Subject: Pocket quadcopter set for next season

Hello,

Our gift and travel shops keep asking for a flying toy that a beginner can carry in a coat pocket without breaking it. Please design a mini foldable quadcopter with its hand controller. The folded aircraft must travel inside the controller, under a cover, with nothing taken off it. We plan 150,000 sets a year.

The controller may be at most 165 x 95 mm, and 60 mm high over its sticks. Open, the aircraft may measure 110 mm over its propeller circles. The whole set should weigh no more than 240 g with batteries, and the aircraft no more than 30 g. It flies indoors and in calm gardens, for 0.13 hours (just under eight minutes) on a charge. It needs a light that shows which way is forward.

Our freight approval covers a single 3.7 V lithium cell in the aircraft. The controller runs on AAA cells and must recharge the aircraft away from home, within 75 minutes. We sell to ages 14 and up, but want the AAA cells secured as IEC 62115 asks: opened only with a tool, and no loose screws afterwards.

It will be treated roughly. Allow for 5 N on one landing foot, 30 N of thumb on a stick, and 30 N on the middle of the closed cover.

Our camera sets have a phone clamp that slides into the controller's underside from the rear. Keep its slot: 26.6 mm wide, narrowing to 14.6 mm, with a round end 45 mm in, and 2.8 mm deep, with the 1.4 mm wide rail along each side that carries the clamp. This set has no camera, so close the slot neatly.

The boxed set, without AAA cells, should leave the factory at under 9 US dollars. The factory has moulding, die casting, presswork, turning, printing and assembly lines, and buys from the usual board, motor, fastener and cell suppliers nearby.

Regards

## Design

**What the brief comes down to**

Sizes run from the floor up; the aircraft's nose points to −y.

1. **Lift.** I aim for a 24 g aircraft that can lift twice its weight, so each of four rotors gives 6 g in the hover and 12 g at full throttle.
2. **Rough use.** The 5 N on a foot is about twenty times the aircraft's weight, and acts 15.6 mm from the arm's pivot.
3. **Cost.** Nine dollars calls for brushed motors, moulded bearings and few screws. At 150,000 sets, moulds pay for themselves and shape is nearly free.

**Getting 96 mm of aircraft into a 56 mm bay**

4. **Folding arms.** The rotors stand 55 mm apart with 41 mm propellers, so the open aircraft measures 96 mm. On a rigid frame with all propellers turned diagonally, it needs 55 + 41 × cos 45° = 84 mm. That leaves 11 mm of the controller's permitted depth for walls and keys. With all turned sideways it is 96 mm wide, which leaves (165 − 96)/2 = 34.5 mm a side, too little for a stick's 33 mm room and two walls.
5. **All arms fold the same way.** Mirrored pairs would bring two motor pods to one side with their axes 4.5 mm apart, and a pod is 8.3 mm wide. Instead, each arm turns 111° anticlockwise and puts one pod on each side. The folded aircraft is 54.9 mm square; the bay is 55.5 mm wide at that height.
6. **Bay between the grips.** Behind the sticks, a 59 mm lid and a 32 mm stick bulge would use 91 mm of the 95 mm depth. In the middle, the bay leaves the front strip free for keys, and the sticks stand 98.6 mm apart.

**A fold joint without bearings or pins**

7. **One screw per corner.** The canopy has a 2.9 mm post on each pivot, and the belly a 4.3 mm spigot. A 1.4 × 6 screw draws post and spigot together. It closes the body and traps the arm, yet leaves 0.1 mm above and below the arm. Clamping the arm for friction would be simpler, but the plastic would creep and the grip fade.
8. **A moulded click.** A pawl in the knuckle's wall drops into a notch at each end of the fold. I estimate release at 15 mN·m, to be tested; a stalled motor reacts with only 1.3 mN·m.
9. **Strength.** If the arm's lower half carries the landing alone, it sees 5 N × 10.9 mm = 55 N·mm at the knuckle's edge. With I ≈ 17 mm⁴, that is 8 MPa. The post is the tighter place: 78 N·mm on 2.4 mm³ gives 33 MPa if its root took everything.
10. **Leads that roll.** Each motor's two 0.45 mm leads are gripped once in the arm and once in the body. Between them lies an upright loop that rolls as the arm folds, with no bend much under 1.4 mm radius.

**Flying on one cell**

11. **Motors.** Brushless motors would run longer, but four three-phase drives work against the price. I take 6 × 14 mm coreless brushed motors, 14,000 rpm/V and 2 Ω. At 26,000 rpm each draws (3.7 − 26,000/14,000)/2 = 0.92 A and gives 0.63 mN·m. The ideal power for 12 g of thrust is 0.7 W; the shaft gives 1.7 W.
12. **Cell.** A 220 mAh pouch rated 20C gives 4.4 A steadily, against 3.7 A for four motors. Its 8.8 A burst covers 7.4 A at a start.
13. **Endurance.** In the hover each motor takes about 0.46 A at 2.23 V, so four take 4.1 W. The cell's 0.81 Wh would last 0.20 h before losses, lamps and climbs.
14. **Room to swell.** Between cell and board there is 1.7 mm, filled by soft foam. A cell that swells by a tenth still leaves 0.95 mm. The board is bare there.

**A controller that is also charger and case**

15. **Four AAA cells.** Three at 1.1 V give 3.3 V and would need a step-up converter to reach 4.2 V. Four give 4.4 V, which leaves 0.2 V for a simple charger, fuse, transistor and lead; whether that is enough has to be worked out. Two lie under each grip. Shoulders at the plus ends keep a reversed cell off its contact.
16. **Captive door screws.** Each screw has a 1.4 mm waist, 5.5 mm long, in a 1.7 mm hole. The door takes 1.5 mm of it, so the screw can back out the 4 mm that it is threaded into its boss, and stays in the door.
17. **Lid.** Clear polycarbonate, because its catches bend at about 1.7 % strain every time; acrylic would be likely to crack. It turns on two 1.5 mm steel pins and opens 132°.
18. **Phone slot.** A sliding cover with a sprung tongue closes it. It runs to 0.2 mm from the rear edge; if it ended level with the rails, the last 4 mm would stay open.

**How each family is made**

- **Shells, arms, doors, slot cover, domes, tips and keys:** moulded ABS, with draft on most deep walls. Aircraft walls are mostly about 1 mm, controller walls 1.6 mm.
- **Top shell and lid:** two slides each for the hinge holes.
- **Propellers:** moulded polypropylene, which bends in a crash; two hands, gated on the axis so that both blades fill alike.
- **Headlight lens:** moulded acrylic.
- **Cell contacts:** stamped and folded from 301 spring strip.
- **Boards:** 0.8 mm FR4 in the aircraft, 1.6 mm in the controller.
- **Foam pad:** die-cut from adhesive strip.
- **Bought:** motors, cell, stick modules, switches, charging socket and plug, screws and hinge pins.

**Assembly and service**

1. Push each motor up into its arm top, lay the leads and snap on the arm bottom.
2. Lay the cell in the belly, then add board with foam, lens and arms. Solder every lead from above, in sight.
3. Close the canopy, drive four screws and press on the propellers, like hands on the diagonals.
4. Press the domes on the stick modules. Put keys and controller board into the top shell.
5. Push the contacts into the bottom shell. Supply loops of at least 110 mm let the shells lie side by side for soldering. Feed the charging plug into the bay and drive six screws.
6. Fit slot cover, lid, pins, stick tips and doors. The buyer puts in the AAA cells.

Propellers pull off by hand. Four screws open the aircraft.

**Check against the brief**

- Controller 165 × 95 × 60 mm: met, 149.2 × 86.3 × 51.5 mm.
- Aircraft 110 mm open: met, 96 mm.
- Stowed whole under a cover: fits as drawn, blades along the walls, about 0.3 mm clear each side and 1.1 mm under the lid; moulding tolerances and pivot play have to be set against the 0.3 mm.
- 240 g set, 30 g aircraft: estimated at 209 g and 24 g; to be weighed.
- 0.13 h flight, indoors and in calm gardens: to be tested.
- Recharge in 75 minutes: 0.22 Ah at 0.25 A takes 53 minutes plus the final taper; to be tested, once the 0.2 V left for the charger is shown to be enough.
- Single 3.7 V cell: met.
- Forward light: met, a white lamp behind the nose lens.
- AAA cells behind a tool, no loose screws: met by layout; full IEC 62115 approval to be tested.
- 5 N on a foot: not shown. The post's 33 MPa is near ABS's 40 MPa or so; its sharp root needs a radius, and the spigot's share must be worked out before a test.
- 30 N on a stick: to be tested, once the module's supplier states what push it bears; it passes through the bought module into the board.
- 30 N on the lid: met. The 56 mm span of 1.6 mm polycarbonate sinks at most 0.0116 × 30 × 56²/910 = 1.2 mm, with 7.7 mm free above the canopy; at the propeller hubs, near the edge, it sinks less than half as far, with 1.1 mm free. The 18 mm deck strip in front carries half: 15 × 18 N·mm on 24 mm³ is 11 MPa, as it is between the key holes; doubled by their notches, that is 22 of ABS's 40 MPa.
- Phone slot kept: met in size, 26.6 to 14.6 mm wide, 45 mm long and 2.8 mm deep; its 1.4 mm rails are 23 mm long and must be tried with your clamp. Closed: met, to 0.2 mm from the rear edge.
- 150,000 a year: suits moulding and stamping; mould cavities and assembly time are still to be planned.
- 9 dollars: not costed; parts and moulds must be quoted before release. Brushed motors, moulded pivots, a simple charger and shared screws serve it.

Still open: ABS runs on ABS in the pivots, so wear and lead life need a folding test. With a stick fully over on both axes, the far corner of its opening shows a gap of almost 3 mm; the opening must become a 20.4 mm circle, which holds the stick to about 25° every way.

**Bare blades and blocked rotors**

- The propellers are unguarded, a danger to eyes and fingers. Rings round them would not stow, since each folded rotor stands 22.8 mm from the bay's middle and 22.8 + 20.5 = 43 mm is far past the wall at 28 mm; so the box and instructions must warn users to keep faces, hair and fingers away, and to switch off before handling. Whether you will sell bare blades on those terms is for you to answer.
- Firmware alone stops a blocked rotor; if it fails, a stall's 3.7/2 = 1.85 A goes on heating the motor. Before release each motor's supply needs a cut-out that works without firmware. This need is missed. The cut-out must carry the 0.92 A of full throttle, yet trip at a stall. A common resettable fuse is sure to trip only at about twice the current that it holds, here 2 × 0.92 = 1.84 A, which leaves no margin. Its type and delay have still to be worked out; to be tested both for letting a start pass, which draws as much, and for tripping before the motor overheats.

The model doesn't have the motor cut-outs.

design.py (build123d, millimetres) builds the pieces and their assembly, and ends with product, the parts list, where each made piece names the folder of its shop programs. Part 1 of 2:

FILE: design.py
"""Folding pocket quadcopter and the controller whose bay stows it."""
import functools
import math

from build123d import *


ADD, CUT, KEEP = Mode.ADD, Mode.SUBTRACT, Mode.INTERSECT
DRAFT, BORE_DRAFT = 1.0, 0.6

# ---- Aircraft: origin on the floor under its middle, nose toward -y ----
CRAFT_AT, CRAFT_YAW = (-44, -97), -7
PIVOT, ARM, FOLD = 16.5, 15.6, 111  # half the pivots' square, pivot to rotor, degrees from open to folded
HEIGHT = 29
SKIN = 1  # the thinnest wall that ABS fills safely
TUB_Z, FLANGE_Z, SEAM_Z = 3, 10, 14
TUB_W, TUB_L = 22.8, 30.4
VENT_L, VENT_W, VENT_Y = 13.8, 2.1, (-11.2, -7, 7, 11.2)
LAMP_AT = (13, 9.7)
PIP_X, PIP_D = 9, 1.6  # the dimples beside the label
PEG_AT, PEG_D, PEG_TOP, PILLAR_D = (11.7, 6), 1.1, 15.4, 2.4  # pegs of the belly that locate board and canopy
PORT_X, PORT_W, CHEEK_W, CHEEK_Z = -15.3, 11.3, 9.4, 17.3  # the block round switch and charging socket
NOSE_Y, LENS_D, LENS_FLANGE_D, LENS_FLANGE_Y = -17.4, 3, 3.9, (-15.9, -15)
CROWN_Z, RIDGE_FALL, VALLEY_FALL = 22.4, 0.09, 0.135  # the crown's eight facets: its peak, and how far they fall for each mm of x
# Canopy sections: height, then a quarter's corners from the middle of the side round to the middle of the end
CANOPY = [
    (SEAM_Z, [(14.3, 0), (15.8, 11.5), (17, 17), (11.5, 15.2), (0, 15.2)]),
    (14.9, [(14.2, 0), (15.7, 11.4), (16.4, 16.4), (11.4, 15.1), (0, 15.1)]),
    (15.5, [(12.4, 0), (15.6, 11), (15.4, 15.4), (11, 15.05), (0, 12.6)]),
    (16.6, [(12, 0), (15.4, 10.4), (14.2, 14.2), (10.4, 15), (0, 12.1)]),
    (CROWN_Z + 0.1, [(7, 0), (8.7, 4.3), (7.3, 7.3), (4.3, 8.8), (0, 7.1)]),
]
CANOPY_ROOM = [
    (SEAM_Z, [(11.3, 0), (14.4, 10.6), (13.6, 13.6), (10.6, 14), (0, 11.4)]),
    (16.1, [(11, 0), (14.2, 10), (12.9, 12.9), (10, 13.8), (0, 11.1)]),
    (20.3, [(7.4, 0), (9.5, 5.5), (8.3, 8.3), (5.5, 9.4), (0, 7.5)]),
]
BELLY = [(14.3, 0), (15.8, 11.5), (16.5, 16.5), (11, 14.8)]
TAIL_W, TAIL_Y, TAIL_Z = 20, 15.8, 17
CARD_W, CARD_DEPTH = 11.6, 0.5  # blind: this version has a headlight in its nose, and neither camera nor card

# Fold pivot, about its own axis, the open arm along +x
DISC_D, DISC_TOP, RIM = 10, 19.6, 0.6
KNUCKLE_D, ARM_W, CHANNEL_W = 9.4, 5.2, 3
ARM_LOW, ARM_SPLIT, ARM_HIGH, END_PLAY = 11, 15, 18.2, 0.1
GUARD_D, GUARD_TOP, GUARD_FROM = 12.6, 15, -155  # the crescent that carries the detent's notches and stops the open arm
COLLAR_ARC = (150, 210)  # the wall between knuckle and body
POST_D, SLEEVE_D, SPIGOT_D, SPIGOT_TOP, PLAY, LEAD_IN = 2.9, 4.9, 4.3, 12.2, 0.2, 0.3
# The detent: a pawl in the knuckle's wall, drawn unbent, whose nose runs on the belly's race and drops into a notch at each stop
PAWL_ANGLE, PAWL_W, PAWL_SLOT, PAWL_ROOT, PAWL_TIP = 214, 2.2, 0.7, 2.45, 11.1
RACE_D, NOSE_R, NOSE_Z, NOTCH_FLANK = 9.8, 0.5, (11.6, 12.3), 45
PAWL_LIFT, PAWL_PRELOAD = 0.6, 0.3  # how far race and notch bend the pawl; the pivot's play takes 0.1 of each
# The motor's leads are gripped once in the arm and once in the body. Between, they lie in an upright loop round the sleeve, which rolls
# on by half the fold, so that no length is drawn in or out and no bend is tighter than three diameters
WIRE_D, WIRE_PINCH, WIRE_BEND, WIRE_Z, WIRE_GRIP, DOORWAY_W = 0.45, 0.1, 1.4, 15.45, 6.6, 2.4
WIRE_GATE, WIRE_GATE_TOP = (55, 195), 15.8  # the seam opens to a slit whose ends never reach the leads
PIVOT_SCREW, PIVOT_SEAT = (1.4, 6), 11.2

# Motor pod, about the rotor's axis
MOTOR_D, MOTOR_L, MOTOR_TOP, SHAFT_D, SHAFT_TOP = 6, 14, 21.6, 0.8, 27
MOTOR_BORE, MOTOR_GRIP, SHAFT_GRIP = 6.05, 0.2, 0.1  # the grips are on the diameter
POD_D, COLLAR_TOP, CAGE_TOP = 8.3, 19.1, 22.8
CUP_Z, FOOT_D = 3.3, 1.8
DUCT_W, DUCT_R, DUCT_Z = 3.2, 5.6, 6
TAB_R, TAB_FOOT, TAB_TOP, TAB_ANGLE = 5.25, 14, 17.4, 37
SLOT_ANGLE, SLOT_TOP, BARB = 23, 16, 0.4
SLIT_W, SLIT_Z = 0.6, 9  # two slits make a long spring of the cup's wall under the tab

# Propeller, about its own axis at the height of the blades
PROP_D, PROP_Z, HUB_D, HUB_LOW = 41, 25.9, 3.9, 23.2
SPRUE_D, SPRUE_DIMPLE = 0.6, 1.4  # gated on its axis, so that both blades fill alike
BLADE_T = 0.72  # the thinnest wall that PP fills
BLADE_TWIST = [(1, 36), (6, 29), (11, 22), (16, 17), (21, 14)]  # radius, pitch angle: a pitch of about 28 mm
BLADE_EDGE = [(1.2, 1.4), (5, 2.5), (10, 3.4), (15, 3.55), (19, 2.3)]  # radius, half the width in plan
PROP_ANGLES = (135, 50, 136, 53)

# Inside the body
FLIGHT_T = 0.8
FLIGHT_Z = SEAM_Z - FLIGHT_T
FLIGHT_BOARD = [(13, 0), (14.2, 9.8), (13.2, 11), (10.4, 13.4)]
TONGUE_X, TONGUE_W, TONGUE_BEVEL = -14.2, 9.1, 0.8
SOCKET_X, SOCKET_W, SOCKET_EAR_W, SOCKET_EAR_H, POLE_PITCH = -14.5, 4.25, 7.25, 1.8, 1.25  # PicoBlade 53261-0271 pattern, from its mouth
CHARGE_POLES = (POLE_PITCH / 2, -POLE_PITCH / 2)  # plus and minus, in the socket and in its plug, each with the key on top
SWITCH_X, SWITCH_PEGS, SLIDER_TRAVEL = -13.65, ((1.3, 1.5), (1.3, -1.5)), 1.5  # MSK-12C02, from its front
POUCH_W, POUCH_L, POUCH_T, POUCH_SEAL, SEAL_TOP = 20, 25, 7.5, 2.4, 4.2  # 752025 pouch cell
# Soft foam over the whole cell, squeezed to 1.7 under the board's bare side with about 3 N, and to 0.95 by a cell that has swollen by a tenth
FOAM_W, FOAM_L, FOAM_T = 19, 23, 2.5
MOTOR_PAD, PLUS_SIDES = (-8.6, 1), (-1, 1, -1, 1)  # from each pivot; the switched pad lies opposite the plus one
POUCH_PADS = ((2, 11.9), (-2, 11.9))
FLIGHT_AERIAL = (8.4, -4)

# ---- Controller: origin on the floor under its middle ----
WALL = 1.6
PART_Z, STEP_Z, DECK_Z, PAD_Z = 18, 31, 33, 34.2
OUTLINE = [(0, -46), (23.7, -43), (26.2, -45.4), (27.4, -45.4), (29, -47.5), (57, -45), (63.3, -37.6), (63, -33.6), (68.6, -26.6), (66.3, -19.2),
           (74.6, -12.2), (74.6, 5.8), (66, 13), (67.8, 19.6), (62.8, 26), (61.6, 26.7), (61.8, 29.5), (56, 36.6), (29.5, 38.8), (28.2, 37.6),
           (25.8, 37.8), (24.4, 36.7), (0, 38)]
ROOM = [(0, -46), (23.9, -42.9), (29, -47), (57, -45), (63, -37.6), (62.8, -33.6), (68.6, -26.6), (66.3, -19.2), (74.6, -12.2), (74.6, 5.8),
        (66, 13), (67.8, 19.6), (61.6, 26.5), (61.6, 29.5), (56, 36.6), (28.5, 38.2), (24.6, 36.6), (0, 38)]
PAD = [(26, -25), (52, -31), (80, -7.6), (80, 1), (51.7, 24.5), (26, 18.8)]
FRONT_STEP = [(24.6, -50), (32.2, -37.4), (46, -37.4), (56, -32.4), (75, -35.4), (75, -50)]
REAR_STEP = [(26.3, 42), (75, 42), (75, 28.9), (54.3, 25.5), (45.2, 30.1), (31.5, 30.1)]
LIP_H, LIP_T = 1.2, 0.8
BAY_Y, BAY_W, BAY_R, BAY_FLOOR = 3.4, 55.8, 4.5, 6.3
BAY_GAP = 0.4  # between the bay's outside and the rear screw wells
SOCKET_D, SOCKET_H = 7, 3.2
LEAD_HOLE = (-22.6, 27.4, 10.4, 8)  # middle and size of the opening for the charging lead
LEAD_RIB, PLUG_AT = (-14.7, 26.2), (-17.2, 29)  # the plug is parked between this rib and the rear wall
LID_W, LID_R, LID_H, LID_T = 59.2, 6, 5, 1.6
HINGE_Y, LUG_X, LUG_W, LUG_R, LID_OPEN = 34.8, 14.7, 4, 1.9, 132  # the axis lies in the deck's face
NOTCH_X, HUMP_X, HUMP_R = 10.5, (16.85, 22.9), 1.7
PIN_D, PIN_L, KNURL_D, KNURL_L = 1.5, 10, 1.66, 4  # steel hinge pins, knurled in the humps and free in the lugs
PIN_WAY_D, PIN_WAY_X = 1.9, 31  # the groove by which core pin and hinge pin reach each hump
CATCH_Y, CATCH_Z, CATCH_W, CATCH_T, CATCH_BARB, CATCH_RAMP = -14, 26, 4, 1.2, 0.45, 0.4
STICK_AT, GIMBAL_Z, STICK_TILT = (49.3, -2.4), 26, 25
BULGE_R, BULGE_BLEND, DOME_R, DOME_T, DOME_SKIRT = 18, 1.5, 16, 1.2, 72
GATE_W, GATE_R = 22.4, 8.2
STEM_D, STEM_TOP, TIP_D, TIP_TOP, TIP_SEAT = 5.8, 45.5, 12.2, 51.5, 47.7
GRIP_PIPS, GRIP_R, GRIP_D = 12, 3.7, 0.7  # the ring of pips under the thumb
LEVER_D, LEVER_FLAT, LEVER_TOP = 4, 3, 38
KEY_PAIRS = [(39.4, 15.6, 192), (51.2, 18.1, 12), (39.7, -22.6, 168), (52, -25.1, -12)]  # x, y and the way that each points
ARROWS = [(s * x, y, 90 + s * (a - 90)) for s in (-1, 1) for x, y, a in KEY_PAIRS] + [(7.2, -35.4, 180), (19.7, -35.4, 0)]
POWER_AT, POWER_D = (-14.6, -35.4), 10
KEY_IN, KEY_CORNER, KEY_TOP, KEY_GAP, KEY_TRAVEL = 2.15, 0.8, 35.6, 0.2, 0.25
KEY_FLANGE_D, KEY_FLANGE_T = 8.2, 1
WELLS = [(s * x, y) for s in (-1, 1) for x, y in ((30.7, 33.4), (69.6, -3.2), (31.6, -41.2))]
WELL_D, WELL_SEAT, BOSS_D, PILOT_D, CLEAR_D = 5, 15.4, 4.2, 1.6, 2.3
CASE_SCREW, SHORT_SCREW = (2, 8), (2, 6)
# A door's screw is captive: its waist is long enough for the thread to leave the boss before it meets the door's narrow hole
CAPTIVE_SCREW, WAIST_D, WAIST_L, KEEPER_D = (2, 10), 1.4, 5.5, 1.7
DOOR_AT, DOOR_W, DOOR_L, DOOR_T = (46.2, -9.4), 27, 55.2, 1.5
DOOR_TAB_W, DOOR_STEP, DOOR_SCREW, DOOR_SEAT = 10, 32.9, 38.6, 3  # from the door's middle
HOOK_X, HOOK_W = 6, 4
CLIP = [(13.3, 40), (13.3, 16), (7.3, 8.3), (7.3, 0.4)]
CLIP_DEPTH, CLIP_T, CLIP_END, CLIP_BUTTON_Y = 2.8, 1.5, 37.5, 1.4  # the clip ends 0.2 inside the shell's rear edge
RAIL_W, RAIL_Y, RAIL_Z = 1.4, (11, 34), (0.15, 1.1)  # the rails reach past the clip's centre of gravity on both sides
TOOTH_W, TOOTH_L, TOOTH_H = 4, 2.8, 0.8

# Inside the controller
RADIO_T, RADIO_TOP = 1.6, 19
RADIO_BOARD = [(25, -40.5), (28.5, -35.8), (59, -35.8), (64.5, -27), (62.8, -19), (63.5, -12), (63.5, 20), (55, 31), (37, 31), (30.3, 25),
               (30.3, -23), (26.6, -26.7)]
BOARD_SCREWS = [(s * x, y) for s in (-1, 1) for x, y in ((60, 15), (DOOR_AT[0], -31.5))]
BOARD_RESTS = [(s * x, y) for s in (-1, 1) for x, y in ((38, 8), (55, -19), (15, -38.5))]
TACT_W, TACT_H = 6, 9.5  # 6 x 6 mm tactile switch
AAA_D, AAA_L, CELL_Z, CELL_PITCH = 10.3, 44.3, 6.9, 11.2  # IEC R03
HOLD_Y, HOLD_L, HOLD_TOP = 1.15, 49.5, 12.4  # from the door's middle
CONTACT_T, CONTACT_W, CONTACT_H, CONTACT_R, CONTACT_Z, CONTACT_BARB = 0.2, 9, 9.6, 0.8, 2.8, 0.25
# Each bend of a leaf, and the flat after it. A cell presses it in by 0.8 mm with 2.5 N; the shortest cell (43.3 mm) by 0.3 mm.
LEAF_W, LEAF = 3.6, ((90, 0.3), (77, 4.8), (45, 1))
SHOULDER_Y, SHOULDER_T, SHOULDER_Z, NUB_GAP = 21.1, 1.2, 4, 4.1  # only a cell's 3.8 mm plus nub reaches the leaf between two shoulders
SIGN_Y, SIGN_L, SIGN_W = 16, 4, 0.8  # the polarity signs in the cell rooms
LUG_TAIL_W, LUG_TAIL_L = 2.4, 4.4
FRAME_LEGS, FRAME_HOLE = (6.325, 5), 1.5  # RKJXV stick pattern
SUPPLY_PADS, CHARGE_PADS = ((-0.4, -33), (-3.6, -33)), ((-40, 24.8), (-40, 22.4))  # plus, then minus
RELIEF_AT, RELIEF_D = (-33.6, 23.6), 2.4  # the charging lead is threaded through here before it is soldered
RADIO_AERIAL = (49.6, 26)


# ---- Sketches and features that several pieces share ----
def polar(r, degrees):
    return r * math.cos(math.radians(degrees)), r * math.sin(math.radians(degrees))


def lean(height, degrees=DRAFT):
    """How far a drafted wall leans over this height."""
    return abs(height) * math.tan(math.radians(degrees))


def both_sides(half):
    """The whole outline from its right half."""
    return half + [(-x, y) for x, y in reversed(half) if x]


def all_round(quarter):
    """The whole outline from its first quarter."""
    return both_sides([(x, -y) for x, y in reversed(quarter) if y] + quarter)


def flipped(points, side):
    return points if side > 0 else [(-x, y) for x, y in reversed(points)]


def four(x, y):
    return [(x, y), (-x, y), (-x, -y), (x, -y)]


def inset(points, by):
    """An anticlockwise outline moved inward, with sharp corners."""
    corners = [Vector(*p) for p in points]
    moved = []
    for before, here, after in zip(corners[-1:] + corners[:-1], corners, corners[1:] + corners[:1]):
        a, b = (Vector(0, 0, 1).cross(way).normalized() for way in (here - before, after - here))
        moved.append(tuple(here + (a + b) * (by / (1 + a.dot(b))))[:2])
    return moved


def plan(points, z, r=0):
    with BuildSketch(Plane.XY.offset(z)) as sketch:
        Polygon(*points, align=None)
        if r:
            fillet(sketch.vertices(), r)
    return sketch.sketch


def rounds(spots, z, d):
    with BuildSketch(Plane.XY.offset(z)) as sketch:
        with Locations(*spots):
            Circle(d / 2)
    return sketch.sketch


def oblongs(spots, z, w, l, r=0):
    with BuildSketch(Plane.XY.offset(z)) as sketch:
        with Locations(*spots):
            RectangleRounded(w, l, r) if r else Rectangle(w, l)
    return sketch.sketch


def arrows(spots, z, grow=0):
    """Rounded triangles at (x, y, heading)."""
    with BuildSketch(Plane.XY.offset(z)) as sketch:
        with Locations(*[Pos(x, y) * Rot(0, 0, a) for x, y, a in spots]):
            RegularPolygon(2 * (KEY_IN + grow), 3)
        fillet(sketch.vertices(), KEY_CORNER + grow)
    return sketch.sketch


def section(points, plane=Plane.XZ):
    with BuildSketch(plane) as sketch:
        Polygon(*points, align=None)
    return sketch.sketch


def pull(sketch, to_z, draft=0.0, mode=ADD):
    """Extrudes a level sketch up or down to a height, narrowing by the draft."""
    z = sketch.vertices()[0].Z
    upward = extrude(sketch, abs(to_z - z), taper=draft, mode=Mode.PRIVATE)
    add(upward if to_z > z else upward.mirror(Plane.XY.offset(z)), mode=mode)


def tapered(points, from_z, to_z, draft=DRAFT, mode=ADD):
    """The same for an outline with sharp corners."""
    return loft([plan(points, from_z), plan(inset(points, lean(to_z - from_z, draft)), to_z)], ruled=True, mode=mode)


def swept(points, start, end, place=Location(), mode=ADD):
    """A section in (radius, height) turned from one angle to another about the upright axis of a place."""
    return revolve(place * Rot(0, 0, start) * section(points), Axis(place.position, (0, 0, 1)), end - start, mode=mode)


def mouth(spots, z, d, way):
    """A lead-in at the mouths of bores that run up (1) or down (-1) from a height."""
    pull(rounds(spots, z, d + 2 * LEAD_IN), z + way * (LEAD_IN + 0.05), 45, CUT)


def ring(r0, r1, z0, z1):
    return [(r0, z0), (r1, z0), (r1, z1), (r0, z1)]


MIDDLE = [(0, 0)]
PIVOTS = four(PIVOT, PIVOT)
CORNERS = [Pos(*at) * Rot(0, 0, 45 + 90 * k) for k, at in enumerate(PIVOTS)]
POD = Pos(ARM, 0)
STICKS = [(s * STICK_AT[0], STICK_AT[1]) for s in (-1, 1)]
DOORS = [(s * DOOR_AT[0], DOOR_AT[1]) for s in (-1, 1)]
HOLDS = [(x, y + HOLD_Y) for x, y in DOORS]


# ---- Aircraft ----
def arm_room(d, to_z, mode=CUT):
    """What each knuckle and its arm sweep, from the seam up or down: its two ends are the stops."""
    half, reach = ARM_W / 2 + lean(to_z - SEAM_Z, BORE_DRAFT), 10
    swing = [(0, -half), (reach, -half), (reach, reach), *(tuple(Vector(x, half).rotate(Axis.Z, FOLD))[:2] for x in (reach, 0))]
    pull(rounds(PIVOTS, SEAM_Z, d), to_z, BORE_DRAFT, mode)
    for corner in CORNERS:
        tapered([tuple((corner * Pos(*p)).position)[:2] for p in swing], SEAM_Z, to_z, BORE_DRAFT, mode)


def nose(side):
    """The upper or lower half of the lens barrel."""
    barrel = [(0, -14.6), (2.9, -14.6), (2.9, NOSE_Y + 0.9), (2.4, NOSE_Y + 0.9), (2.4, NOSE_Y), (0, NOSE_Y)]
    revolve(plan(barrel[::-1], SEAM_Z), Axis((0, 0, SEAM_Z), (0, -side, 0)), 180)


def lens_seat():
    r, flange = LENS_D / 2 + 0.05, LENS_FLANGE_D / 2 + 0.05
    front, back = LENS_FLANGE_Y[0] - 0.05, LENS_FLANGE_Y[1] + 0.05
    seat = [(0, NOSE_Y - 1), (r, NOSE_Y - 1), (r, front), (flange, front), (flange, back), (r, back), (r, -10.5), (0, -10.5)]
    revolve(plan(seat, SEAM_Z), Axis((0, 0, SEAM_Z), (0, 1, 0)), mode=CUT)


DOORWAYS = [corner * Pos(-5.55, 0) for corner in CORNERS]
WIRE_SILL = WIRE_Z - (WIRE_D - WIRE_PINCH) / 2


def crown(peak, mode):
    """The star of eight facets, and all that lies under it."""
    valley, ridge = peak / VALLEY_FALL, peak / RIDGE_FALL
    loft([plan(all_round([(valley, 0), (ridge, ridge), (0, valley)]), 0), Vertex(0, 0, peak)], ruled=True, mode=mode)


def canopy_room(grow, mode):
    """The canopy's inside, with the hollow of the tail ledge and the pocket over the socket's ears, or what lies this far round them."""
    rows = [plan(inset(all_round(quarter), -grow), z + grow * (z > SEAM_Z)) for z, quarter in CANOPY_ROOM]
    loft(rows, ruled=True, mode=mode)
    loft([rows[-1], Vertex(0, 0, CROWN_Z - SKIN - 0.2 + grow)], ruled=True, mode=mode)
    pull(oblongs([(0, 12.3)], SEAM_Z, CARD_W + 2 + 2 * grow, 4 + 2 * grow), TAIL_Z - SKIN + grow, DRAFT, mode)
    pull(oblongs([(SOCKET_X + 2.55, 0)], SEAM_Z, 4.5 + 2 * grow, SOCKET_EAR_W + 1.1 + 2 * grow), SEAM_Z + SOCKET_EAR_H + 0.05 + grow, DRAFT, mode)


def make_canopy():
    disc_low = ARM_HIGH + END_PLAY
    with BuildPart() as canopy:
        loft([plan(all_round(quarter), z) for z, quarter in CANOPY], ruled=True)
        crown(CROWN_Z, KEEP)
        # nose, tail ledge and the cheeks that hold the charging socket down and in by its ears
        pull(oblongs([(0, -12.7)], SEAM_Z, 7.2, 5.2, 0.4), 17.7, 2)
        nose(1)
        tapered([(-TAIL_W / 2 + 2, 10), (TAIL_W / 2 - 2, 10), (TAIL_W / 2, TAIL_Y), (-TAIL_W / 2, TAIL_Y)], SEAM_Z, TAIL_Z, 3)
        loft([oblongs([(PORT_X + 2.5, 0)], SEAM_Z, 5, PORT_W), oblongs([(PORT_X + 2.5, 0)], CHEEK_Z, 4.8, CHEEK_W)], ruled=True)
        for corner in CORNERS:
            swept([(3, SEAM_Z), (GUARD_D / 2, SEAM_Z), (GUARD_D / 2 - 0.1, GUARD_TOP), (3, GUARD_TOP)], GUARD_FROM, -15, corner)
        with BuildPart(mode=CUT):
            canopy_room(0, ADD)
            pull(rounds(four(*PEG_AT), CROWN_Z, PILLAR_D + 1), SEAM_Z, DRAFT, CUT)  # pillars that hold the board down
        for corner in CORNERS:  # the collars that carry the discs, and a lug that stops the folded arm
            swept([(3, SEAM_Z), (6.15, SEAM_Z), (6.05, DISC_TOP - 0.25), (3, DISC_TOP - 0.25)], *COLLAR_ARC, corner)
            swept(ring(3, 6.1, SEAM_Z, GUARD_TOP + 0.6), FOLD + 15, COLLAR_ARC[0] + 2, corner)
        arm_room(DISC_D + 0.15, disc_low)
        # pivot discs with their posts
        pull(rounds(PIVOTS, disc_low, DISC_D), DISC_TOP, DRAFT)
        pull(rounds(PIVOTS, DISC_TOP, DISC_D - 2 * RIM), DISC_TOP - 0.35, 10, CUT)
        pull(rounds(PIVOTS, disc_low, POST_D), SPIGOT_TOP + LEAD_IN, BORE_DRAFT)
        pull(rounds(PIVOTS, SPIGOT_TOP + LEAD_IN, POST_D - 2 * lean(disc_low - SPIGOT_TOP - LEAD_IN, BORE_DRAFT)), SPIGOT_TOP, 30)
        pull(rounds(PIVOTS, SPIGOT_TOP, 0.8 * PIVOT_SCREW[0]), PIVOT_SEAT + PIVOT_SCREW[1] + 0.2, 0, CUT)
        # sockets for the belly's pegs, and doorways whose lintels pinch the motors' leads on its tongues
        pull(rounds(four(*PEG_AT), SEAM_Z, PEG_D + 0.1), PEG_TOP + 1.5, 0, CUT)
        mouth(four(*PEG_AT), SEAM_Z, PEG_D + 0.1, 1)
        pull(oblongs(DOORWAYS, SEAM_Z, 1.8, DOORWAY_W + 0.2), WIRE_SILL + WIRE_D - WIRE_PINCH, 4, CUT)
        # openings: lens and socket, and the blind card slot
        lens_seat()
        pull(oblongs([(PORT_X + 2.1, 0)], CROWN_Z, 6.2, SOCKET_W + 0.45), SEAM_Z, BORE_DRAFT, CUT)
        pull(oblongs([(0, TAIL_Y)], SEAM_Z, CARD_W, 2 * CARD_DEPTH), SEAM_Z + 1.1, 0, CUT)
    return canopy.part


def belly_room(wall, mode):
    """The belly's outside, or its inside at this wall."""
    tapered(inset(all_round(BELLY), wall), SEAM_Z, FLANGE_Z + wall, 2, mode)
    pull(oblongs(MIDDLE, SEAM_Z, TUB_W - 2 * wall, TUB_L - 2 * wall, 1.6 - wall), TUB_Z + wall, DRAFT, mode)
    pull(oblongs([(PORT_X + 3, 0)], SEAM_Z, 6 - 2 * wall, PORT_W - 2 * wall), FLANGE_Z - 0.3 + wall, DRAFT, mode)


def notch(side):
    """Seen with the pawl along +x. The flank on this side bears on the pawl's nose, and so presses the arm against its stop."""
    centre, slope = RACE_D / 2 + PAWL_LIFT - PAWL_PRELOAD - NOSE_R, math.tan(math.radians(NOTCH_FLANK))
    apex, floor, rim = centre + NOSE_R / math.cos(math.radians(NOTCH_FLANK)), RACE_D / 2 + PAWL_LIFT - 0.2, RACE_D / 2 - 0.5
    corners = [(rim, (apex - rim) / slope), (rim, -1.4), (floor, -0.4), (floor, (apex - floor) / slope)]
    return [(x, side * y) for x, y in corners][::side]


def notches(mode):
    for corner in CORNERS:
        for angle, side in ((PAWL_ANGLE, 1), (PAWL_ANGLE + FOLD, -1)):
            outline = [tuple((corner * Rot(0, 0, angle) * Pos(*p)).position)[:2] for p in inset(notch(side), -lean(SEAM_Z - NOSE_Z[0], BORE_DRAFT))]
            tapered(outline, SEAM_Z, ARM_LOW, BORE_DRAFT, mode)


def make_belly():
    seat = ARM_LOW - END_PLAY
    with BuildPart() as belly:
        belly_room(0, ADD)
        fillet(belly.faces().sort_by(Axis.Z)[0].edges(), 0.6)
        nose(-1)
        for corner in CORNERS:
            swept([(3, FLANGE_Z), (5.3, FLANGE_Z), (GUARD_D / 2 - 0.1, 11.2), (GUARD_D / 2, SEAM_Z), (3, SEAM_Z)], GUARD_FROM, -15, corner)
        belly_room(SKIN, CUT)
        # two corners of the port's pocket are bevelled for the roots of the board's tongue
        bevel = [(TONGUE_X + TONGUE_BEVEL, TONGUE_W / 2 + TONGUE_BEVEL), (TONGUE_X, TONGUE_W / 2)]
        tapered(bevel + [(x, -y) for x, y in reversed(bevel)], SEAM_Z, FLANGE_Z + SKIN, DRAFT, CUT)
        for corner in CORNERS:  # the race goes on between knuckle and body
            swept([(3, FLANGE_Z + 0.2), (6.05, FLANGE_Z + 0.2), (6, SEAM_Z), (3, SEAM_Z)], COLLAR_ARC[0] + 10, PAWL_ANGLE + 10, corner)
        arm_room(RACE_D + 2 * lean(SEAM_Z - NOSE_Z[0], BORE_DRAFT), seat)
        notches(CUT)
        # dishes under the knuckles, each with its spigot
        pull(rounds(PIVOTS, seat, DISC_D), FLANGE_Z - 0.5, DRAFT)
        pull(rounds(PIVOTS, FLANGE_Z - 0.5, DISC_D - 2 * RIM), FLANGE_Z, 10, CUT)
        pull(rounds(PIVOTS, seat, SPIGOT_D), SPIGOT_TOP - LEAD_IN)
        pull(rounds(PIVOTS, SPIGOT_TOP - LEAD_IN, SPIGOT_D), SPIGOT_TOP, 45)
        pull(oblongs([corner * Pos(-5.42, 0) for corner in CORNERS], SEAM_Z, 0.9, DOORWAY_W), WIRE_SILL, 4)  # tongues under the motors' leads
        pull(rounds(PIVOTS, FLANGE_Z, 3), PIVOT_SEAT, 0, CUT)
        pull(rounds(PIVOTS, PIVOT_SEAT, PIVOT_SCREW[0] + 0.2), SPIGOT_TOP, 0, CUT)
        pull(rounds(four(*PEG_AT), seat - 0.1, PILLAR_D), FLIGHT_Z, DRAFT)  # pillars under the board
        pull(rounds(four(*PEG_AT), FLIGHT_Z, PEG_D), PEG_TOP - LEAD_IN, BORE_DRAFT)
        pull(rounds(four(*PEG_AT), PEG_TOP - LEAD_IN, PEG_D - 0.05), PEG_TOP, 30)
        # openings: lens, switch, lamps, vents, and the recess for the label between its dimples
        lens_seat()
        pull(oblongs([(PORT_X, 0)], SEAM_Z, 2.4, 3.2), 11.7, 0, CUT)
        windows = [Pos(x, y) * Rot(0, 0, -35 * math.copysign(1, x * y)) for x, y in four(*LAMP_AT)]
        pull(oblongs(windows, FLANGE_Z, 2.8, 1.4, 0.65), FLANGE_Z + SKIN, 0, CUT)
        pull(oblongs([(0, y) for y in VENT_Y], TUB_Z, VENT_L, VENT_W, 1), TUB_Z + SKIN, 0, CUT)
        pull(oblongs(MIDDLE, TUB_Z, 14.5, 8.5, 1), TUB_Z + 0.15, 0, CUT)
        pull(rounds([(-PIP_X, 0), (PIP_X, 0)], TUB_Z, PIP_D), TUB_Z + 0.2, 50, CUT)
    return belly.part


def arm_shell(wall, to_z, mode):
    """Knuckle and beam from the split up or down to a height, or their inside at this wall."""
    pull(rounds(MIDDLE, ARM_SPLIT, KNUCKLE_D - 2 * wall), to_z, DRAFT, mode)
    length = ARM - POD_D / 2 + (0.2 if wall else 1.5)
    pull(oblongs([(length / 2, 0)], ARM_SPLIT, length, ARM_W - (ARM_W - CHANNEL_W) * wall / SKIN), to_z, DRAFT, mode)


PAWL = Rot(0, 0, PAWL_ANGLE)


def pawl_slots(mode):
    """Beside the pawl, and on into the roof, whose tongue bends with it."""
    pull(oblongs([PAWL * Pos(PAWL_ROOT + 2, s * (PAWL_W + PAWL_SLOT) / 2) for s in (-1, 1)], ARM_SPLIT, 4, PAWL_SLOT), ARM_HIGH, BORE_DRAFT, mode)


def pawl_nose(z, short=0):
    """The nose's section, this much short of its full reach."""
    with BuildSketch(Plane.XY.offset(z)) as sketch:
        with Locations(PAWL * Pos(RACE_D / 2 + PAWL_LIFT - short - 2 * NOSE_R, 0)):
            SlotCenterToCenter(2 * NOSE_R, 2 * NOSE_R)
    return sketch.sketch


def make_arm_top():
    with BuildPart() as arm:
        arm_shell(0, ARM_HIGH, ADD)
        pull(rounds([POD], ARM_SPLIT, POD_D), COLLAR_TOP, DRAFT)
        arm_shell(SKIN, ARM_HIGH - SKIN, CUT)
        # the sleeve that runs on the canopy's post and keeps the leads off it, and the rib that pinches them and clocks the arm's halves
        pull(rounds(MIDDLE, ARM_HIGH - SKIN, SLEEVE_D), SPIGOT_TOP + END_PLAY, BORE_DRAFT)
        pull(rounds(MIDDLE, ARM_HIGH, POST_D + PLAY), SPIGOT_TOP, BORE_DRAFT, CUT)
        mouth(MIDDLE, ARM_HIGH, POST_D + PLAY, -1)
        pull(oblongs([(WIRE_GRIP, 0)], ARM_HIGH - SKIN, 1.2, CHANNEL_W + 0.1), ARM_SPLIT, BORE_DRAFT)
        pull(oblongs([(WIRE_GRIP, 0)], ARM_SPLIT, 1.15, CHANNEL_W - 0.08), ARM_LOW + SKIN + WIRE_D - WIRE_PINCH, DRAFT)
        chamfer(arm.faces().filter_by(Plane.XY).filter_by(lambda face: face.center().X > SLEEVE_D).sort_by(Axis.Z)[0].edges().filter_by(Axis.X), LEAD_IN)
        swept(ring(3, 5, ARM_SPLIT, WIRE_GATE_TOP), *WIRE_GATE, mode=CUT)
        # the cage over the motor: two broad posts, two narrow ones and a cap
        with BuildSketch(Plane.XY.offset(COLLAR_TOP)):
            with Locations(POD):
                Rectangle(2.8, POD_D)
                Rectangle(POD_D, 1.3)
                Circle(POD_D / 2 - 0.1, mode=KEEP)
        extrude(amount=CAGE_TOP - COLLAR_TOP, taper=DRAFT)
        pull(rounds([POD], MOTOR_TOP, MOTOR_BORE), CAGE_TOP)
        # takes a 6 mm coreless motor's can, on four crush ribs
        pull(rounds([POD], ARM_SPLIT, MOTOR_BORE), MOTOR_TOP, 0, CUT)
        pull(rounds([POD * Pos(*polar((MOTOR_D - MOTOR_GRIP) / 2 + 0.4, 90 * k)) for k in range(4)], ARM_SPLIT, 0.8), MOTOR_TOP)
        pull(rounds([POD], ARM_SPLIT, MOTOR_D + 0.45), ARM_SPLIT + 0.6, 35, CUT)
        pull(rounds([POD], MOTOR_TOP, 2.4), CAGE_TOP, 0, CUT)
        swept(ring(POD_D / 2 - 0.3, POD_D / 2 + BARB, ARM_SPLIT, SLOT_TOP - 0.1), 2 - SLOT_ANGLE, SLOT_ANGLE - 2, POD)
        # the pawl: a strip of the knuckle's wall that runs on down through the arm bottom
        pawl_slots(CUT)
        with BuildPart():
            inner, outer = KNUCKLE_D / 2 - SKIN, KNUCKLE_D / 2
            swept([(inner, ARM_SPLIT), (inner + 0.08, NOSE_Z[1] + 0.5), (inner + 0.33, PAWL_TIP), (outer + 0.05, PAWL_TIP), (outer, ARM_SPLIT)], -30, 30, PAWL)
            pull(oblongs([PAWL * Pos(KNUCKLE_D / 2, 0)], ARM_SPLIT, 4, PAWL_W), PAWL_TIP, BORE_DRAFT, KEEP)
            with BuildPart():
                loft([pawl_nose(PAWL_TIP, 0.55), pawl_nose(NOSE_Z[0]), pawl_nose(NOSE_Z[1], 0.02), pawl_nose(NOSE_Z[1] + 1, 0.9)], ruled=True)
                pull(rounds(MIDDLE, PAWL_TIP, KNUCKLE_D - 0.8), ARM_SPLIT, 0, CUT)
    return arm.part


def cup_section(wall):
    """Half the section of the motor cup, or of its inside at this wall."""
    r = POD_D / 2 - wall
    with BuildSketch(Plane.XZ) as sketch:
        with BuildLine():
            side = Polyline((2.6 - 0.7 * wall, CUP_Z + wall), (0, CUP_Z + wall), (0, ARM_SPLIT), (r, ARM_SPLIT), (r - 0.13, 7.5))
            TangentArc(side @ 1, side @ 0, tangent=side % 1)
        make_face()
    return POD * sketch.sketch


def duct(wall, mode):
    pull(oblongs([(ARM - DUCT_R + 2, 0)], ARM_SPLIT - 1 + wall / SKIN, 4 - 2 * wall, DUCT_W - 2 * wall), DUCT_Z + wall, BORE_DRAFT, mode)


def arm_bottom_cuts(mode):
    """The slits beside the tab, and the pawl's window."""
    slits = [POD * Rot(0, 0, s * TAB_ANGLE) * Pos(POD_D / 2 - 0.6, s * SLIT_W / 2) for s in (-1, 1)]
    pull(oblongs(slits, ARM_SPLIT, 2, SLIT_W), SLIT_Z, BORE_DRAFT, mode)
    with BuildPart(mode=Mode.PRIVATE) as window:
        pull(oblongs([PAWL * Pos(KNUCKLE_D / 2 - 0.7, 0)], ARM_SPLIT, 3, PAWL_W + 0.7), ARM_LOW, BORE_DRAFT)
        pull(rounds(MIDDLE, ARM_LOW, SPIGOT_D + PLAY + 1.9), ARM_SPLIT, BORE_DRAFT, CUT)
    add(window.part, mode=mode)


def make_arm_bottom():
    rotor, inner = Axis((ARM, 0, 0), (0, 0, 1)), POD_D / 2 + 0.05
    with BuildPart() as arm:
        arm_shell(0, ARM_LOW, ADD)
        revolve(cup_section(0), rotor)
        duct(0, ADD)
        pull(rounds([POD], CUP_Z, FOOT_D), 0, 2)
        fillet(arm.edges().sort_by(Axis.Z)[0], 0.4)
        # the slotted tab that hooks over the collar's barb
        leg = [(3.8, TAB_FOOT - 1.4), (4, TAB_FOOT - 1.4), (TAB_R, TAB_FOOT), (TAB_R, SLOT_TOP), (inner, SLOT_TOP), (inner, ARM_SPLIT), (3.8, ARM_SPLIT)]
        for start, end in ((SLOT_ANGLE, TAB_ANGLE), (-TAB_ANGLE, -SLOT_ANGLE)):
            swept(leg, start, end, POD)
        swept([(inner, SLOT_TOP), (TAB_R, SLOT_TOP), (TAB_R, TAB_TOP), (inner + BARB, TAB_TOP), (inner, TAB_TOP - 0.9)], -TAB_ANGLE, TAB_ANGLE, POD)
        arm_shell(SKIN, ARM_LOW + SKIN, CUT)
        revolve(cup_section(SKIN), rotor, mode=CUT)
        duct(SKIN, CUT)
        pull(oblongs([(ARM, s * 2.65) for s in (-1, 1)], CUP_Z + 1.3, 0.9, 0.9), MOTOR_TOP - MOTOR_L - 0.15)  # seats under the motor
        # two lugs bear on the arm top's rib and so keep the tab on its barb
        pull(oblongs([(WIRE_GRIP - 1.1, s * CHANNEL_W / 2) for s in (-1, 1)], ARM_LOW + SKIN, 1, 1.4), ARM_SPLIT - 0.6, BORE_DRAFT)
        pull(rounds(MIDDLE, ARM_LOW, SPIGOT_D + PLAY), ARM_LOW + SKIN, 0, CUT)
        mouth(MIDDLE, ARM_LOW, SPIGOT_D + PLAY, 1)
        arm_bottom_cuts(CUT)
    return arm.part


def blade_sheet(low, high):
    """The twisted, cambered sheet that an anticlockwise blade is cut from, between two depths from its middle surface."""
    sections, half = [], 4.6
    for radius, pitch in BLADE_TWIST:
        rise, slant = half * math.tan(math.radians(pitch)), math.cos(math.radians(pitch + 8))
        with BuildSketch(Plane.YZ.offset(radius)) as sketch:
            with BuildLine():
                under, over = (ThreePointArc((-half, z - rise - 0.5), (0, z), (half, z + rise - 0.5)) for z in (low / slant, high / slant))
                Line(under @ 0, over @ 0)
                Line(under @ 1, over @ 1)
            make_face()
        sections.append(sketch.sketch)
    return sections


@functools.cache
def make_propeller_ccw():
    low, top, r = HUB_LOW - PROP_Z, HEIGHT - PROP_Z, HUB_D / 2
    with BuildPart() as blade:
        loft(blade_sheet(-BLADE_T / 2, BLADE_T / 2))
        with BuildSketch():
            with BuildLine():
                edge = Spline(*BLADE_EDGE, (PROP_D / 2, 0), *[(x, -y) for x, y in reversed(BLADE_EDGE)])
                Line(edge @ 0, edge @ 1)
            make_face()
        extrude(amount=5, both=True, mode=KEEP)
    with BuildPart() as propeller:
        with BuildSketch(Plane.XZ):
            with BuildLine():
                hub = Polyline((1.2, top), (0, top), (0, low), (r - 0.08, low), (r, 0), (r - 0.03, 1.2))
                TangentArc(hub @ 1, hub @ 0, tangent=hub % 1)
            make_face()
        revolve()
        with PolarLocations(0, 2):
            add(blade.part)
        # takes a plain 0.8 mm motor shaft between three flats that crush; the shaft's end stops the hub clear of the cage
        with BuildSketch(Plane.XY.offset(low)):
            Circle((SHAFT_D + SHAFT_GRIP) / 2)
            RegularPolygon((SHAFT_D - SHAFT_GRIP) / 2, 3, major_radius=False, mode=KEEP)
        extrude(amount=SHAFT_TOP - HUB_LOW, mode=CUT)
        pull(rounds(MIDDLE, low, SHAFT_D + 0.4), low + 0.5, 30, CUT)
        revolve(section([(SPRUE_D / 2, top), (SPRUE_D / 2 + 0.05, top - 0.3), (SPRUE_DIMPLE / 2 - 0.1, top - 0.3), (SPRUE_DIMPLE / 2, top)]), mode=CUT)
    return propeller.part


def make_propeller_cw():
    with BuildPart() as propeller:
        add(mirror(make_propeller_ccw(), Plane.XZ, mode=Mode.PRIVATE))
    return propeller.part


def make_lens():
    """The headlight's window; along z, from the front of its flange."""
    r, flange, front = LENS_D / 2, LENS_FLANGE_Y[1] - LENS_FLANGE_Y[0], LENS_FLANGE_Y[0] - NOSE_Y
    with BuildPart() as lens:
        with BuildSketch(Plane.XZ):
            with BuildLine():
                side = Polyline((0, front + 0.4), (0, -flange - 0.9), (r, -flange - 0.9), (r, -flange), (LENS_FLANGE_D / 2, -flange), (LENS_FLANGE_D / 2, 0), (r, 0), (r, front - 0.1))
                TangentArc(side @ 0, side @ 1, tangent=(1, 0))
            make_face()
        revolve()
    return lens.part


def make_flight_board():
    with BuildPart() as board:
        with BuildSketch() as outline:
            Polygon(*all_round(FLIGHT_BOARD), align=None)
            with Locations((TONGUE_X + 2, 0)):
                Rectangle(4, TONGUE_W)
            fillet([v for v in outline.vertices() if abs(v.Y) > TONGUE_W / 2 + 1 or v.X > TONGUE_X + 0.1], 0.5)
            with Locations(*four(*PEG_AT)):
                Circle(PEG_D / 2 + 0.05, mode=CUT)
            with Locations(*[(SWITCH_X + x, y) for x, y in SWITCH_PEGS]):
                Circle(0.45, mode=CUT)
        extrude(amount=FLIGHT_T)
    return board.part


def make_foam_pad():
    with BuildPart() as pad:
        extrude(oblongs(MIDDLE, 0, FOAM_W, FOAM_L, 1), FOAM_T)
    return pad.part


def make_motor_can():
    """Coreless motor from its top face: can, brush cap, and the tube that carries the magnet and two bushes."""
    r, bore = MOTOR_D / 2, SHAFT_D / 2 + 0.01
    with BuildPart() as can:
        revolve(section([(0, -MOTOR_L), (r, -MOTOR_L), (r, -0.2), (r - 0.2, 0), (1, 0), (1, 0.4), (bore, 0.4), (bore, -1), (0.7, -1), (0.7, -8.6), (bore, -8.6),
                         (bore, -10), (2.1, -10), (2.1, -0.4), (r - 0.3, -0.4), (r - 0.3, -12), (0.9, -12), (0.9, -13.2), (0, -13.2)]))
    return can.part


def make_motor_rotor():
    """Its shaft, hub, commutator and cup winding."""
    r, top = SHAFT_D / 2, SHAFT_TOP - MOTOR_TOP
    with BuildPart() as rotor:
        revolve(section([(0, -13.2), (r, -13.2), (r, -13), (0.7, -13), (0.7, -11.4), (2.55, -11.4), (2.55, -1), (2.25, -1), (2.25, -10.4), (r, -10.4),
                         (r, top - 0.15), (r - 0.15, top), (0, top)]))
    return rotor.part


def make_pouch_cell():
    with BuildPart() as cell:
        Box(POUCH_W, POUCH_L, POUCH_T, align=(Align.CENTER, Align.CENTER, Align.MIN))
        fillet(cell.edges().filter_by(Axis.Y), 1.5)
        pull(oblongs([(0, (POUCH_L + POUCH_SEAL) / 2)], 1, POUCH_W - 2, POUCH_SEAL), SEAL_TOP)  # the protection strip under its tape
    return cell.part


def make_charging_socket():
    """1.25 mm two-pole socket with a soldered tab under each ear; its mouth faces -x, and the slot in its roof takes the plug's key."""
    poles = (-POLE_PITCH / 2, POLE_PITCH / 2)
    with BuildPart() as socket:
        pull(oblongs([(2.1, 0)], 0, 4.2, SOCKET_W), 3.4)
        pull(oblongs([(1.8, 0)], 0, 2.8, SOCKET_EAR_W), SOCKET_EAR_H)
        pull(oblongs([(2.1, 0)], 0, 1.8, SOCKET_EAR_W + 0.4), 0.25)
        pull(oblongs([(1.65, 0)], 0.7, 3.3, 3.25), 2.9, 0, CUT)
        pull(oblongs([(1.65, 0)], 2.9, 3.3, 1.2), 3.4, 0, CUT)
        pull(oblongs([(2.2, y) for y in poles], 1.15, 2.6, 0.3), 1.65)
        pull(oblongs([(4.7, y) for y in poles], 0, 1.2, 0.3), 0.25)
    return socket.part


def make_slide_switch():
    """Hangs under z = 0 by two pegs, four shell tabs and three terminals; its knob comes out toward -x."""
    with BuildPart() as switch:
        pull(oblongs([(1.3, 0)], 0, 2.6, 6.7), -1.5)
        pull(oblongs([(0.9, 0)], -0.25, 1.8, 1.3 + SLIDER_TRAVEL), -1.25, 0, CUT)
        pull(oblongs([(3, y) for y in (-2.25, 0.75, 2.25)], 0, 1.2, 0.4), -0.2)
        pull(oblongs([(x, 0) for x in (0.25, 2.35)], 0, 0.5, 7.8), -0.2)
        pull(rounds(SWITCH_PEGS, 0, 0.75), 0.5)
    return switch.part


def make_switch_knob():
    with BuildPart() as knob:
        pull(oblongs([(-0.36, 0)], -0.27, 4.28, 1.3), -1.23)
    return knob.part


def make_charging_plug():
    """Overmoulded 1.25 mm two-pole plug; its nose points along +x. Upside down, its key meets the socket's floor before the poles touch."""
    with BuildPart() as plug:
        pull(oblongs([(3.5, 0)], 0, 7, 3.9, 0.8), 3.3)
        pull(oblongs([(8.5, 0)], 0.45, 3.2, 3.15), 2.55)
        pull(oblongs([(8.5, 0)], 2.55, 3.2, 1), 3.1)
        pull(oblongs([(8.9, y) for y in (-POLE_PITCH / 2, POLE_PITCH / 2)], 0.8, 2.6, 0.4), 1.4, 0, CUT)
    return plug.part


def make_screw(d, length, waist=0):
    """Thread-forming pan head screw with a cross recess; a captive one has no thread for this length under its head."""
    head, high = 0.95 * d, 0.83 * d
    neck = [(d / 2, -waist), (WAIST_D / 2, -waist), (WAIST_D / 2, 0)] if waist else [(d / 2, 0)]
    with BuildPart() as screw:
        revolve(section([(0, -length), (0.1 * d, -length), (d / 2, 0.8 * d - length), *neck, (head, 0), (head, 0.48 * d), (0.67 * d, high), (0, high)]))
        pull(oblongs([Rot(0, 0, a) for a in (0, 90)], high, d, 0.25 * d), 0.35 * d, 0, CUT)
    return screw.part


# ---- Controller ----
def deck_body(wall, mode):
    """The top shell's stepped outside, or what lies this far inside it."""
    with BuildPart(mode=Mode.PRIVATE) as body:
        tapered(inset(both_sides(ROOM if wall else OUTLINE), wall), PART_Z, PAD_Z - wall)
        with BuildSketch(Plane.XY.offset(DECK_Z - wall)):
            Rectangle(170, 110)
            for side in (-1, 1):
                Polygon(*inset(flipped(PAD, side), wall), align=None, mode=CUT)
            Rectangle(LID_W + 0.6 + 2 * wall, 110)
        extrude(amount=5, mode=CUT)
        for side in (-1, 1):
            pull(plan(inset(flipped(FRONT_STEP[::-1], side), -wall), STEP_Z - wall), PAD_Z, 0, CUT)
            pull(plan(inset(flipped(REAR_STEP[::-1], side), -wall), STEP_Z - wall), PAD_Z, 0, CUT)
    add(body.part, mode=mode)


def bulges(r, low, mode):
    """Caps of spheres about the sticks' pivots, from a height up."""
    with BuildSketch(Plane.XZ) as cap:
        with Locations((0, GIMBAL_Z)):
            Circle(r)
        Polygon((0, low), (r, low), (r, GIMBAL_Z + r + 1), (0, GIMBAL_Z + r + 1), align=None, mode=KEEP)
    for x, y in STICKS:
        revolve(Pos(x, y) * cap.sketch, Axis((x, y, 0), (0, 0, 1)), mode=mode)


def bay(wall, from_z, mode):
    """The bay from a height down, grown by this wall."""
    grow = wall + lean(from_z - DECK_Z, BORE_DRAFT) * math.copysign(1, from_z - DECK_Z)
    pull(oblongs([(0, BAY_Y)], from_z, BAY_W + 2 * grow, BAY_W + 2 * grow, BAY_R + grow), BAY_FLOOR - wall, BORE_DRAFT, mode)


FEET = [tuple((Pos(0, BAY_Y) * corner * Rot(0, 0, FOLD) * POD).position)[:2] for corner in CORNERS]
CATCH_EDGE = LID_W / 2 + 0.2


def along_hinge(d, start, end, side, mode=ADD):
    """A round bar on the hinge's axis, between two distances from the middle."""
    with BuildSketch(Plane.YZ.offset(side * start)) as sketch:
        with Locations((HINGE_Y, DECK_Z)):
            Circle(d / 2)
    return extrude(sketch.sketch, side * (end - start), mode=mode)


def hinge_cuts(grow, mode):
    """The notches for the lid's lugs and the slots for its catches, or what lies this far round them."""
    notches = [(s * (NOTCH_X + HUMP_X[0]) / 2, HINGE_Y + 3 - LUG_R - 0.3) for s in (-1, 1)]
    pull(oblongs(notches, DECK_Z, HUMP_X[0] - NOTCH_X + 2 * grow, 6 + 2 * grow), DECK_Z - LUG_R - 0.3 - grow, 0, mode)
    pull(oblongs([(s * (CATCH_EDGE - 1.4), CATCH_Y) for s in (-1, 1)], DECK_Z, 2.8, CATCH_W + 2.2 + 2 * grow), CATCH_Z - 2.2 - grow, BORE_DRAFT, mode)


def make_top_shell():
    under = DECK_Z - WALL
    with BuildPart() as shell:
        deck_body(0, ADD)
        deck_body(WALL, CUT)
        tapered(inset(both_sides(ROOM), WALL - LIP_T - 0.05), PART_Z, PART_Z + LIP_H + 0.1, DRAFT, CUT)
        # guides under the keys on the pads
        pull(rounds([(x, y) for x, y, _ in ARROWS[:8]], PAD_Z - 1, KEY_FLANGE_D + 0.6), under)
        # bulges and gates of the sticks
        bulges(BULGE_R, PAD_Z - 0.5, ADD)
        fillet(shell.edges().filter_by(GeomType.CIRCLE).filter_by_position(Axis.Z, PAD_Z - 0.01, PAD_Z + 0.01), BULGE_BLEND)
        bulges(DOME_R + 0.5, under - 1, CUT)
        pull(oblongs(STICKS, PAD_Z - 1, GATE_W, GATE_W, GATE_R), GIMBAL_Z + BULGE_R, 0, CUT)
        # the bay, with a socket for each foot of the folded aircraft and the way in of the charging lead
        bay(WALL, under + 0.5, ADD)
        for end, low in ((HUMP_X[0] + 1.2, DECK_Z - LUG_R - 1.5), (28.6, under - 0.6)):  # floors under the hinge's notches and grooves
            pull(oblongs([(s * (NOTCH_X - 1.2 + end) / 2, 34) for s in (-1, 1)], under + 0.5, end - NOTCH_X + 1.2, 4), low, DRAFT)
        pull(oblongs([(s * CATCH_EDGE, CATCH_Y) for s in (-1, 1)], under + 0.5, 2.6, CATCH_W + 4.6), CATCH_Z, BORE_DRAFT)
        bay(0, PAD_Z, CUT)
        pull(rounds(FEET, BAY_FLOOR, SOCKET_D), BAY_FLOOR + SOCKET_H, 2)
        pull(rounds(FEET, BAY_FLOOR + SOCKET_H, SOCKET_D - 2.2), BAY_FLOOR, 2, CUT)
        with BuildPart(mode=CUT):
            bay(0, PAD_Z, ADD)
            extrude(faces().sort_by(Axis.Z)[0], WALL)
            pull(oblongs([LEAD_HOLE[:2]], BAY_FLOOR - WALL, *LEAD_HOLE[2:]), BAY_FLOOR + 0.1, 0, KEEP)
        pull(oblongs([LEAD_RIB], BAY_FLOOR, 5, 1.4), BAY_FLOOR + 2.8, 2)
        # the lid's hinge notches and humps, the land that stops it, its catch slots and finger recess
        hinge_cuts(0, CUT)
        for side in (-1, 1):
            along_hinge(2 * HUMP_R, *HUMP_X, side)
            along_hinge(PIN_D, *HUMP_X, side, CUT)
            along_hinge(PIN_WAY_D, HUMP_X[1], PIN_WAY_X, side, CUT)
        back = BAY_Y + LID_W / 2 - HINGE_Y
        wall = section([(back, 0), (back - lean(LID_H), LID_H), (back - LID_T, LID_H), (back - LID_T, 0)], Plane.YZ)
        extrude(Pos(0, HINGE_Y, DECK_Z) * Rot(-LID_OPEN, 0, 0) * wall, NOTCH_X, both=True, mode=CUT)
        pull(oblongs([(0, BAY_Y - LID_W / 2 - 1)], DECK_Z, 31, 2, 0.8), DECK_Z - 0.5, 0, CUT)
        # keys
        pull(arrows(ARROWS, under, KEY_GAP), PAD_Z, 0, CUT)
        pull(rounds([POWER_AT], under, POWER_D + 2 * KEY_GAP), DECK_Z, 0, CUT)
        # bosses for the case screws and the board
        for spots, low in ((WELLS, PART_Z - 1), (BOARD_SCREWS, RADIO_TOP)):
            for x, y in spots:
                roof = (STEP_Z if abs(y) > 32 else PAD_Z if abs(x) > 65 else DECK_Z) - WALL
                pull(rounds([(x, y)], roof + 1.4, BOSS_D + 2 * lean(roof + 1.4 - low, BORE_DRAFT)), low, BORE_DRAFT)
                pull(rounds([(x, y)], low, PILOT_D + 0.1), roof - 0.8, BORE_DRAFT + 0.2, CUT)
    return shell.part

def clip_outline(z, grow):
    with BuildSketch(Plane.XY.offset(z)) as sketch:
        with BuildLine():
            (x, y), corners = CLIP[-1], [(x + grow, y - 0.4 * grow * (0 < k < 3)) for k, (x, y) in enumerate(CLIP)]
            FilletPolyline(*corners, radius=6)
            ThreePointArc(corners[-1], (0, y - x - grow), (-x - grow, y))
            FilletPolyline(*[(-x, y) for x, y in corners], radius=6)
            Line(corners[0], (-corners[0][0], corners[0][1]))
        make_face()
    return sketch.sketch


def door_recess(grow, mode):
    """Each door's ledge, screw pocket and cell room, or what lies this far round them."""
    for x, y in DOORS:
        pull(oblongs([(x, y)], 0, DOOR_W + 0.4 + 2 * grow, DOOR_L + 0.4 + 2 * grow, 1.7 + grow), DOOR_T + grow, 0, mode)
        pull(oblongs([(x, y + HOLD_Y)], 0, 2 * CELL_PITCH + 0.3 + 2 * grow, HOLD_L + 2 * lean(HOLD_TOP, BORE_DRAFT) + 2 * grow), HOLD_TOP + grow, BORE_DRAFT, mode)
        w = DOOR_TAB_W + 0.6 + 2 * grow
        pull(oblongs([(x, y + (DOOR_SCREW + DOOR_L / 2 + 2) / 2)], 0, w, DOOR_SCREW - DOOR_L / 2 - 2 + 2 * grow + 2), DOOR_SEAT + DOOR_T + grow, DRAFT, mode)
        pull(oblongs([(x, y + DOOR_L / 2 + 1)], 0, w, 3), DOOR_T + grow, 0, mode)
        swept([(0, 0), (w / 2 + 1.6, 0), (w / 2 - 0.3, DOOR_SEAT + DOOR_T + grow), (0, DOOR_SEAT + DOOR_T + grow)], 0, 180, Pos(x, y + DOOR_SCREW - 0.5), mode)


HOOKS = [(x + s * HOOK_X, y - DOOR_L / 2) for x, y in DOORS for s in (-1, 1)]
TAILS = [(x + s * CELL_PITCH / 2, y - HOLD_L / 2) for x, y in HOLDS for s in (-1, 1)]
CELLS = [(x + s * CELL_PITCH / 2, y, -s) for x, y in HOLDS for s in (-1, 1)]  # each one's middle, and the way of its plus end


def clip_rails(z):
    with BuildSketch(Plane.XY.offset(z)) as sketch:
        add(clip_outline(0, 0))
        add(clip_outline(0, -RAIL_W), mode=CUT)
        with Locations((0, sum(RAIL_Y) / 2)):
            Rectangle(3 * CLIP[0][0], RAIL_Y[1] - RAIL_Y[0], mode=KEEP)
    return sketch.sketch


def make_bottom_shell():
    screws, thread = [(x, y + DOOR_SCREW) for x, y in DOORS], (DOOR_SEAT + WAIST_L + 0.5, DOOR_SEAT + CAPTIVE_SCREW[1] + 0.5)
    with BuildPart() as shell:
        tapered(both_sides(OUTLINE), PART_Z, 0)
        tapered(inset(both_sides(ROOM), WALL - LIP_T + 0.05), PART_Z, PART_Z + LIP_H)
        tapered(inset(both_sides(ROOM), WALL - lean(LIP_H)), PART_Z + LIP_H, WALL, DRAFT, CUT)
        with BuildPart() as inside:
            pull(rounds(WELLS, 0, WELL_D + 2 * WALL), PART_Z, BORE_DRAFT)
            bay(WALL + BAY_GAP, PART_Z, CUT)  # the rear wells are relieved for the bay's corners
            door_recess(WALL - 0.2, ADD)
            pull(clip_outline(0, WALL), CLIP_DEPTH + WALL)
            pull(oblongs([(x, y - 3) for x, y in WELLS if y < -40], 0, 6.8, 4), PART_Z, BORE_DRAFT)  # webs to the front wall
            pull(rounds(screws, DOOR_SEAT, BOSS_D + 0.4), thread[1] + 1.2, BORE_DRAFT)
            tapered(inset(both_sides(ROOM), 0.5), PART_Z, 0.5, DRAFT, KEEP)
        # screw wells, with a socket for each boss of the top shell
        pull(rounds(WELLS, 0, WELL_D + 0.3), WELL_SEAT, BORE_DRAFT, CUT)
        pull(rounds(WELLS, 0, WELL_D + 2.2), 1, 45, CUT)
        pull(rounds(WELLS, WELL_SEAT, CLEAR_D), PART_Z, 0, CUT)
        pull(rounds(WELLS, PART_Z, BOSS_D + 0.5), PART_Z - 1, 8, CUT)
        # cell rooms, with ribs that hold the contacts' edges
        door_recess(0, CUT)
        pull(rounds(screws, DOOR_SEAT + DOOR_T, CLEAR_D + 0.1), thread[0], BORE_DRAFT, CUT)
        pull(rounds(screws, thread[0], PILOT_D), thread[1], 0, CUT)
        pull(oblongs([(x, y + 0.2) for x, y in HOOKS], WALL, HOOK_W + 0.6, 4), DOOR_T + WALL + 0.1, 0, CUT)
        pull(oblongs([(x, y + 1) for x, y in HOOKS], DOOR_T, HOOK_W + 0.6, 2.4), WALL, 0, CUT)
        for x, y in HOLDS:
            for end in (-1, 1):
                at = y + end * (HOLD_L / 2 - CONTACT_T - 0.55)
                pull(oblongs([(x + s * (CELL_PITCH - 0.6), at) for s in (-1, 1)], HOLD_TOP, 2.2, 1), DOOR_T + 1.5, BORE_DRAFT)
                pull(oblongs([(x + s * (CELL_PITCH + CONTACT_W + 1.7) / 2, at + end * 0.6) for s in (-1, 1)], HOLD_TOP, 1.6, 1.2), DOOR_T + 1.5, BORE_DRAFT)
            pull(oblongs([(x, y - HOLD_L / 2 + CONTACT_T + 0.55)], HOLD_TOP, 3.6, 1), DOOR_T + 1.5, BORE_DRAFT)
            pull(oblongs([(x, y - HOLD_L / 2 + 0.2)], HOLD_TOP, CELL_PITCH - CONTACT_W - 0.1, 1), DOOR_T + 1.5, BORE_DRAFT)
            pull(oblongs([(x, y)], HOLD_TOP, 1.1, 30), CELL_Z + 2.2, 2)
        # against a reversed cell: two shoulders at each plus end, and the signs in the roof
        shoulders = [(x + s * (NUB_GAP / 2 + 1.9), y + plus * (SHOULDER_Y + SHOULDER_T / 2)) for x, y, plus in CELLS for s in (-1, 1)]
        pull(oblongs(shoulders, HOLD_TOP, 3.8, SHOULDER_T), SHOULDER_Z, BORE_DRAFT)
        pull(oblongs([(x, y + s * SIGN_Y) for x, y, _ in CELLS for s in (-1, 1)], HOLD_TOP, SIGN_L, SIGN_W), HOLD_TOP + 0.25, 0, CUT)
        pull(oblongs([(x, y + plus * SIGN_Y) for x, y, plus in CELLS], HOLD_TOP, SIGN_W, SIGN_L), HOLD_TOP + 0.25, 0, CUT)
        pull(oblongs([(x, y + 0.5) for x, y in TAILS], HOLD_TOP, LUG_TAIL_W + 0.2, 1), HOLD_TOP + WALL, 0, CUT)
        # posts that bear the board under the keys
        for x, y in BOARD_RESTS:
            low = HOLD_TOP + 0.5 if abs(x) > 30 else WALL - 0.5
            pull(rounds([(x, y)], low, 2.4), RADIO_TOP - RADIO_T, BORE_DRAFT)
        # the clip's recess, with a slit over each of its two rails and a hole for the clip's tooth
        pull(clip_outline(0, 0), CLIP_DEPTH, 0, CUT)
        pull(clip_rails(CLIP_DEPTH), CLIP_DEPTH + WALL, 0, CUT)
        pull(clip_rails(RAIL_Z[0]), RAIL_Z[1])
        pull(oblongs([(0, CLIP_BUTTON_Y)], CLIP_DEPTH, TOOTH_W + 0.4, TOOTH_L + 0.2), CLIP_DEPTH + WALL, 0, CUT)
    return shell.part


def finger_arch(solid):
    """The section of the arched lip at the lid's front, or all that lies under its top."""
    with BuildSketch(Plane.XZ.offset(LID_W / 2 - 0.6)) as sketch:
        with BuildLine():
            outer = ThreePointArc((-12, 1.1), (0, 4.1), (12, 1.1))
            Polyline(outer @ 0, (-12, 0), (12, 0), outer @ 1)
        make_face()
        if not solid:
            with Locations((0, -18.6)):
                Circle(21.5, mode=CUT)
    return sketch.sketch
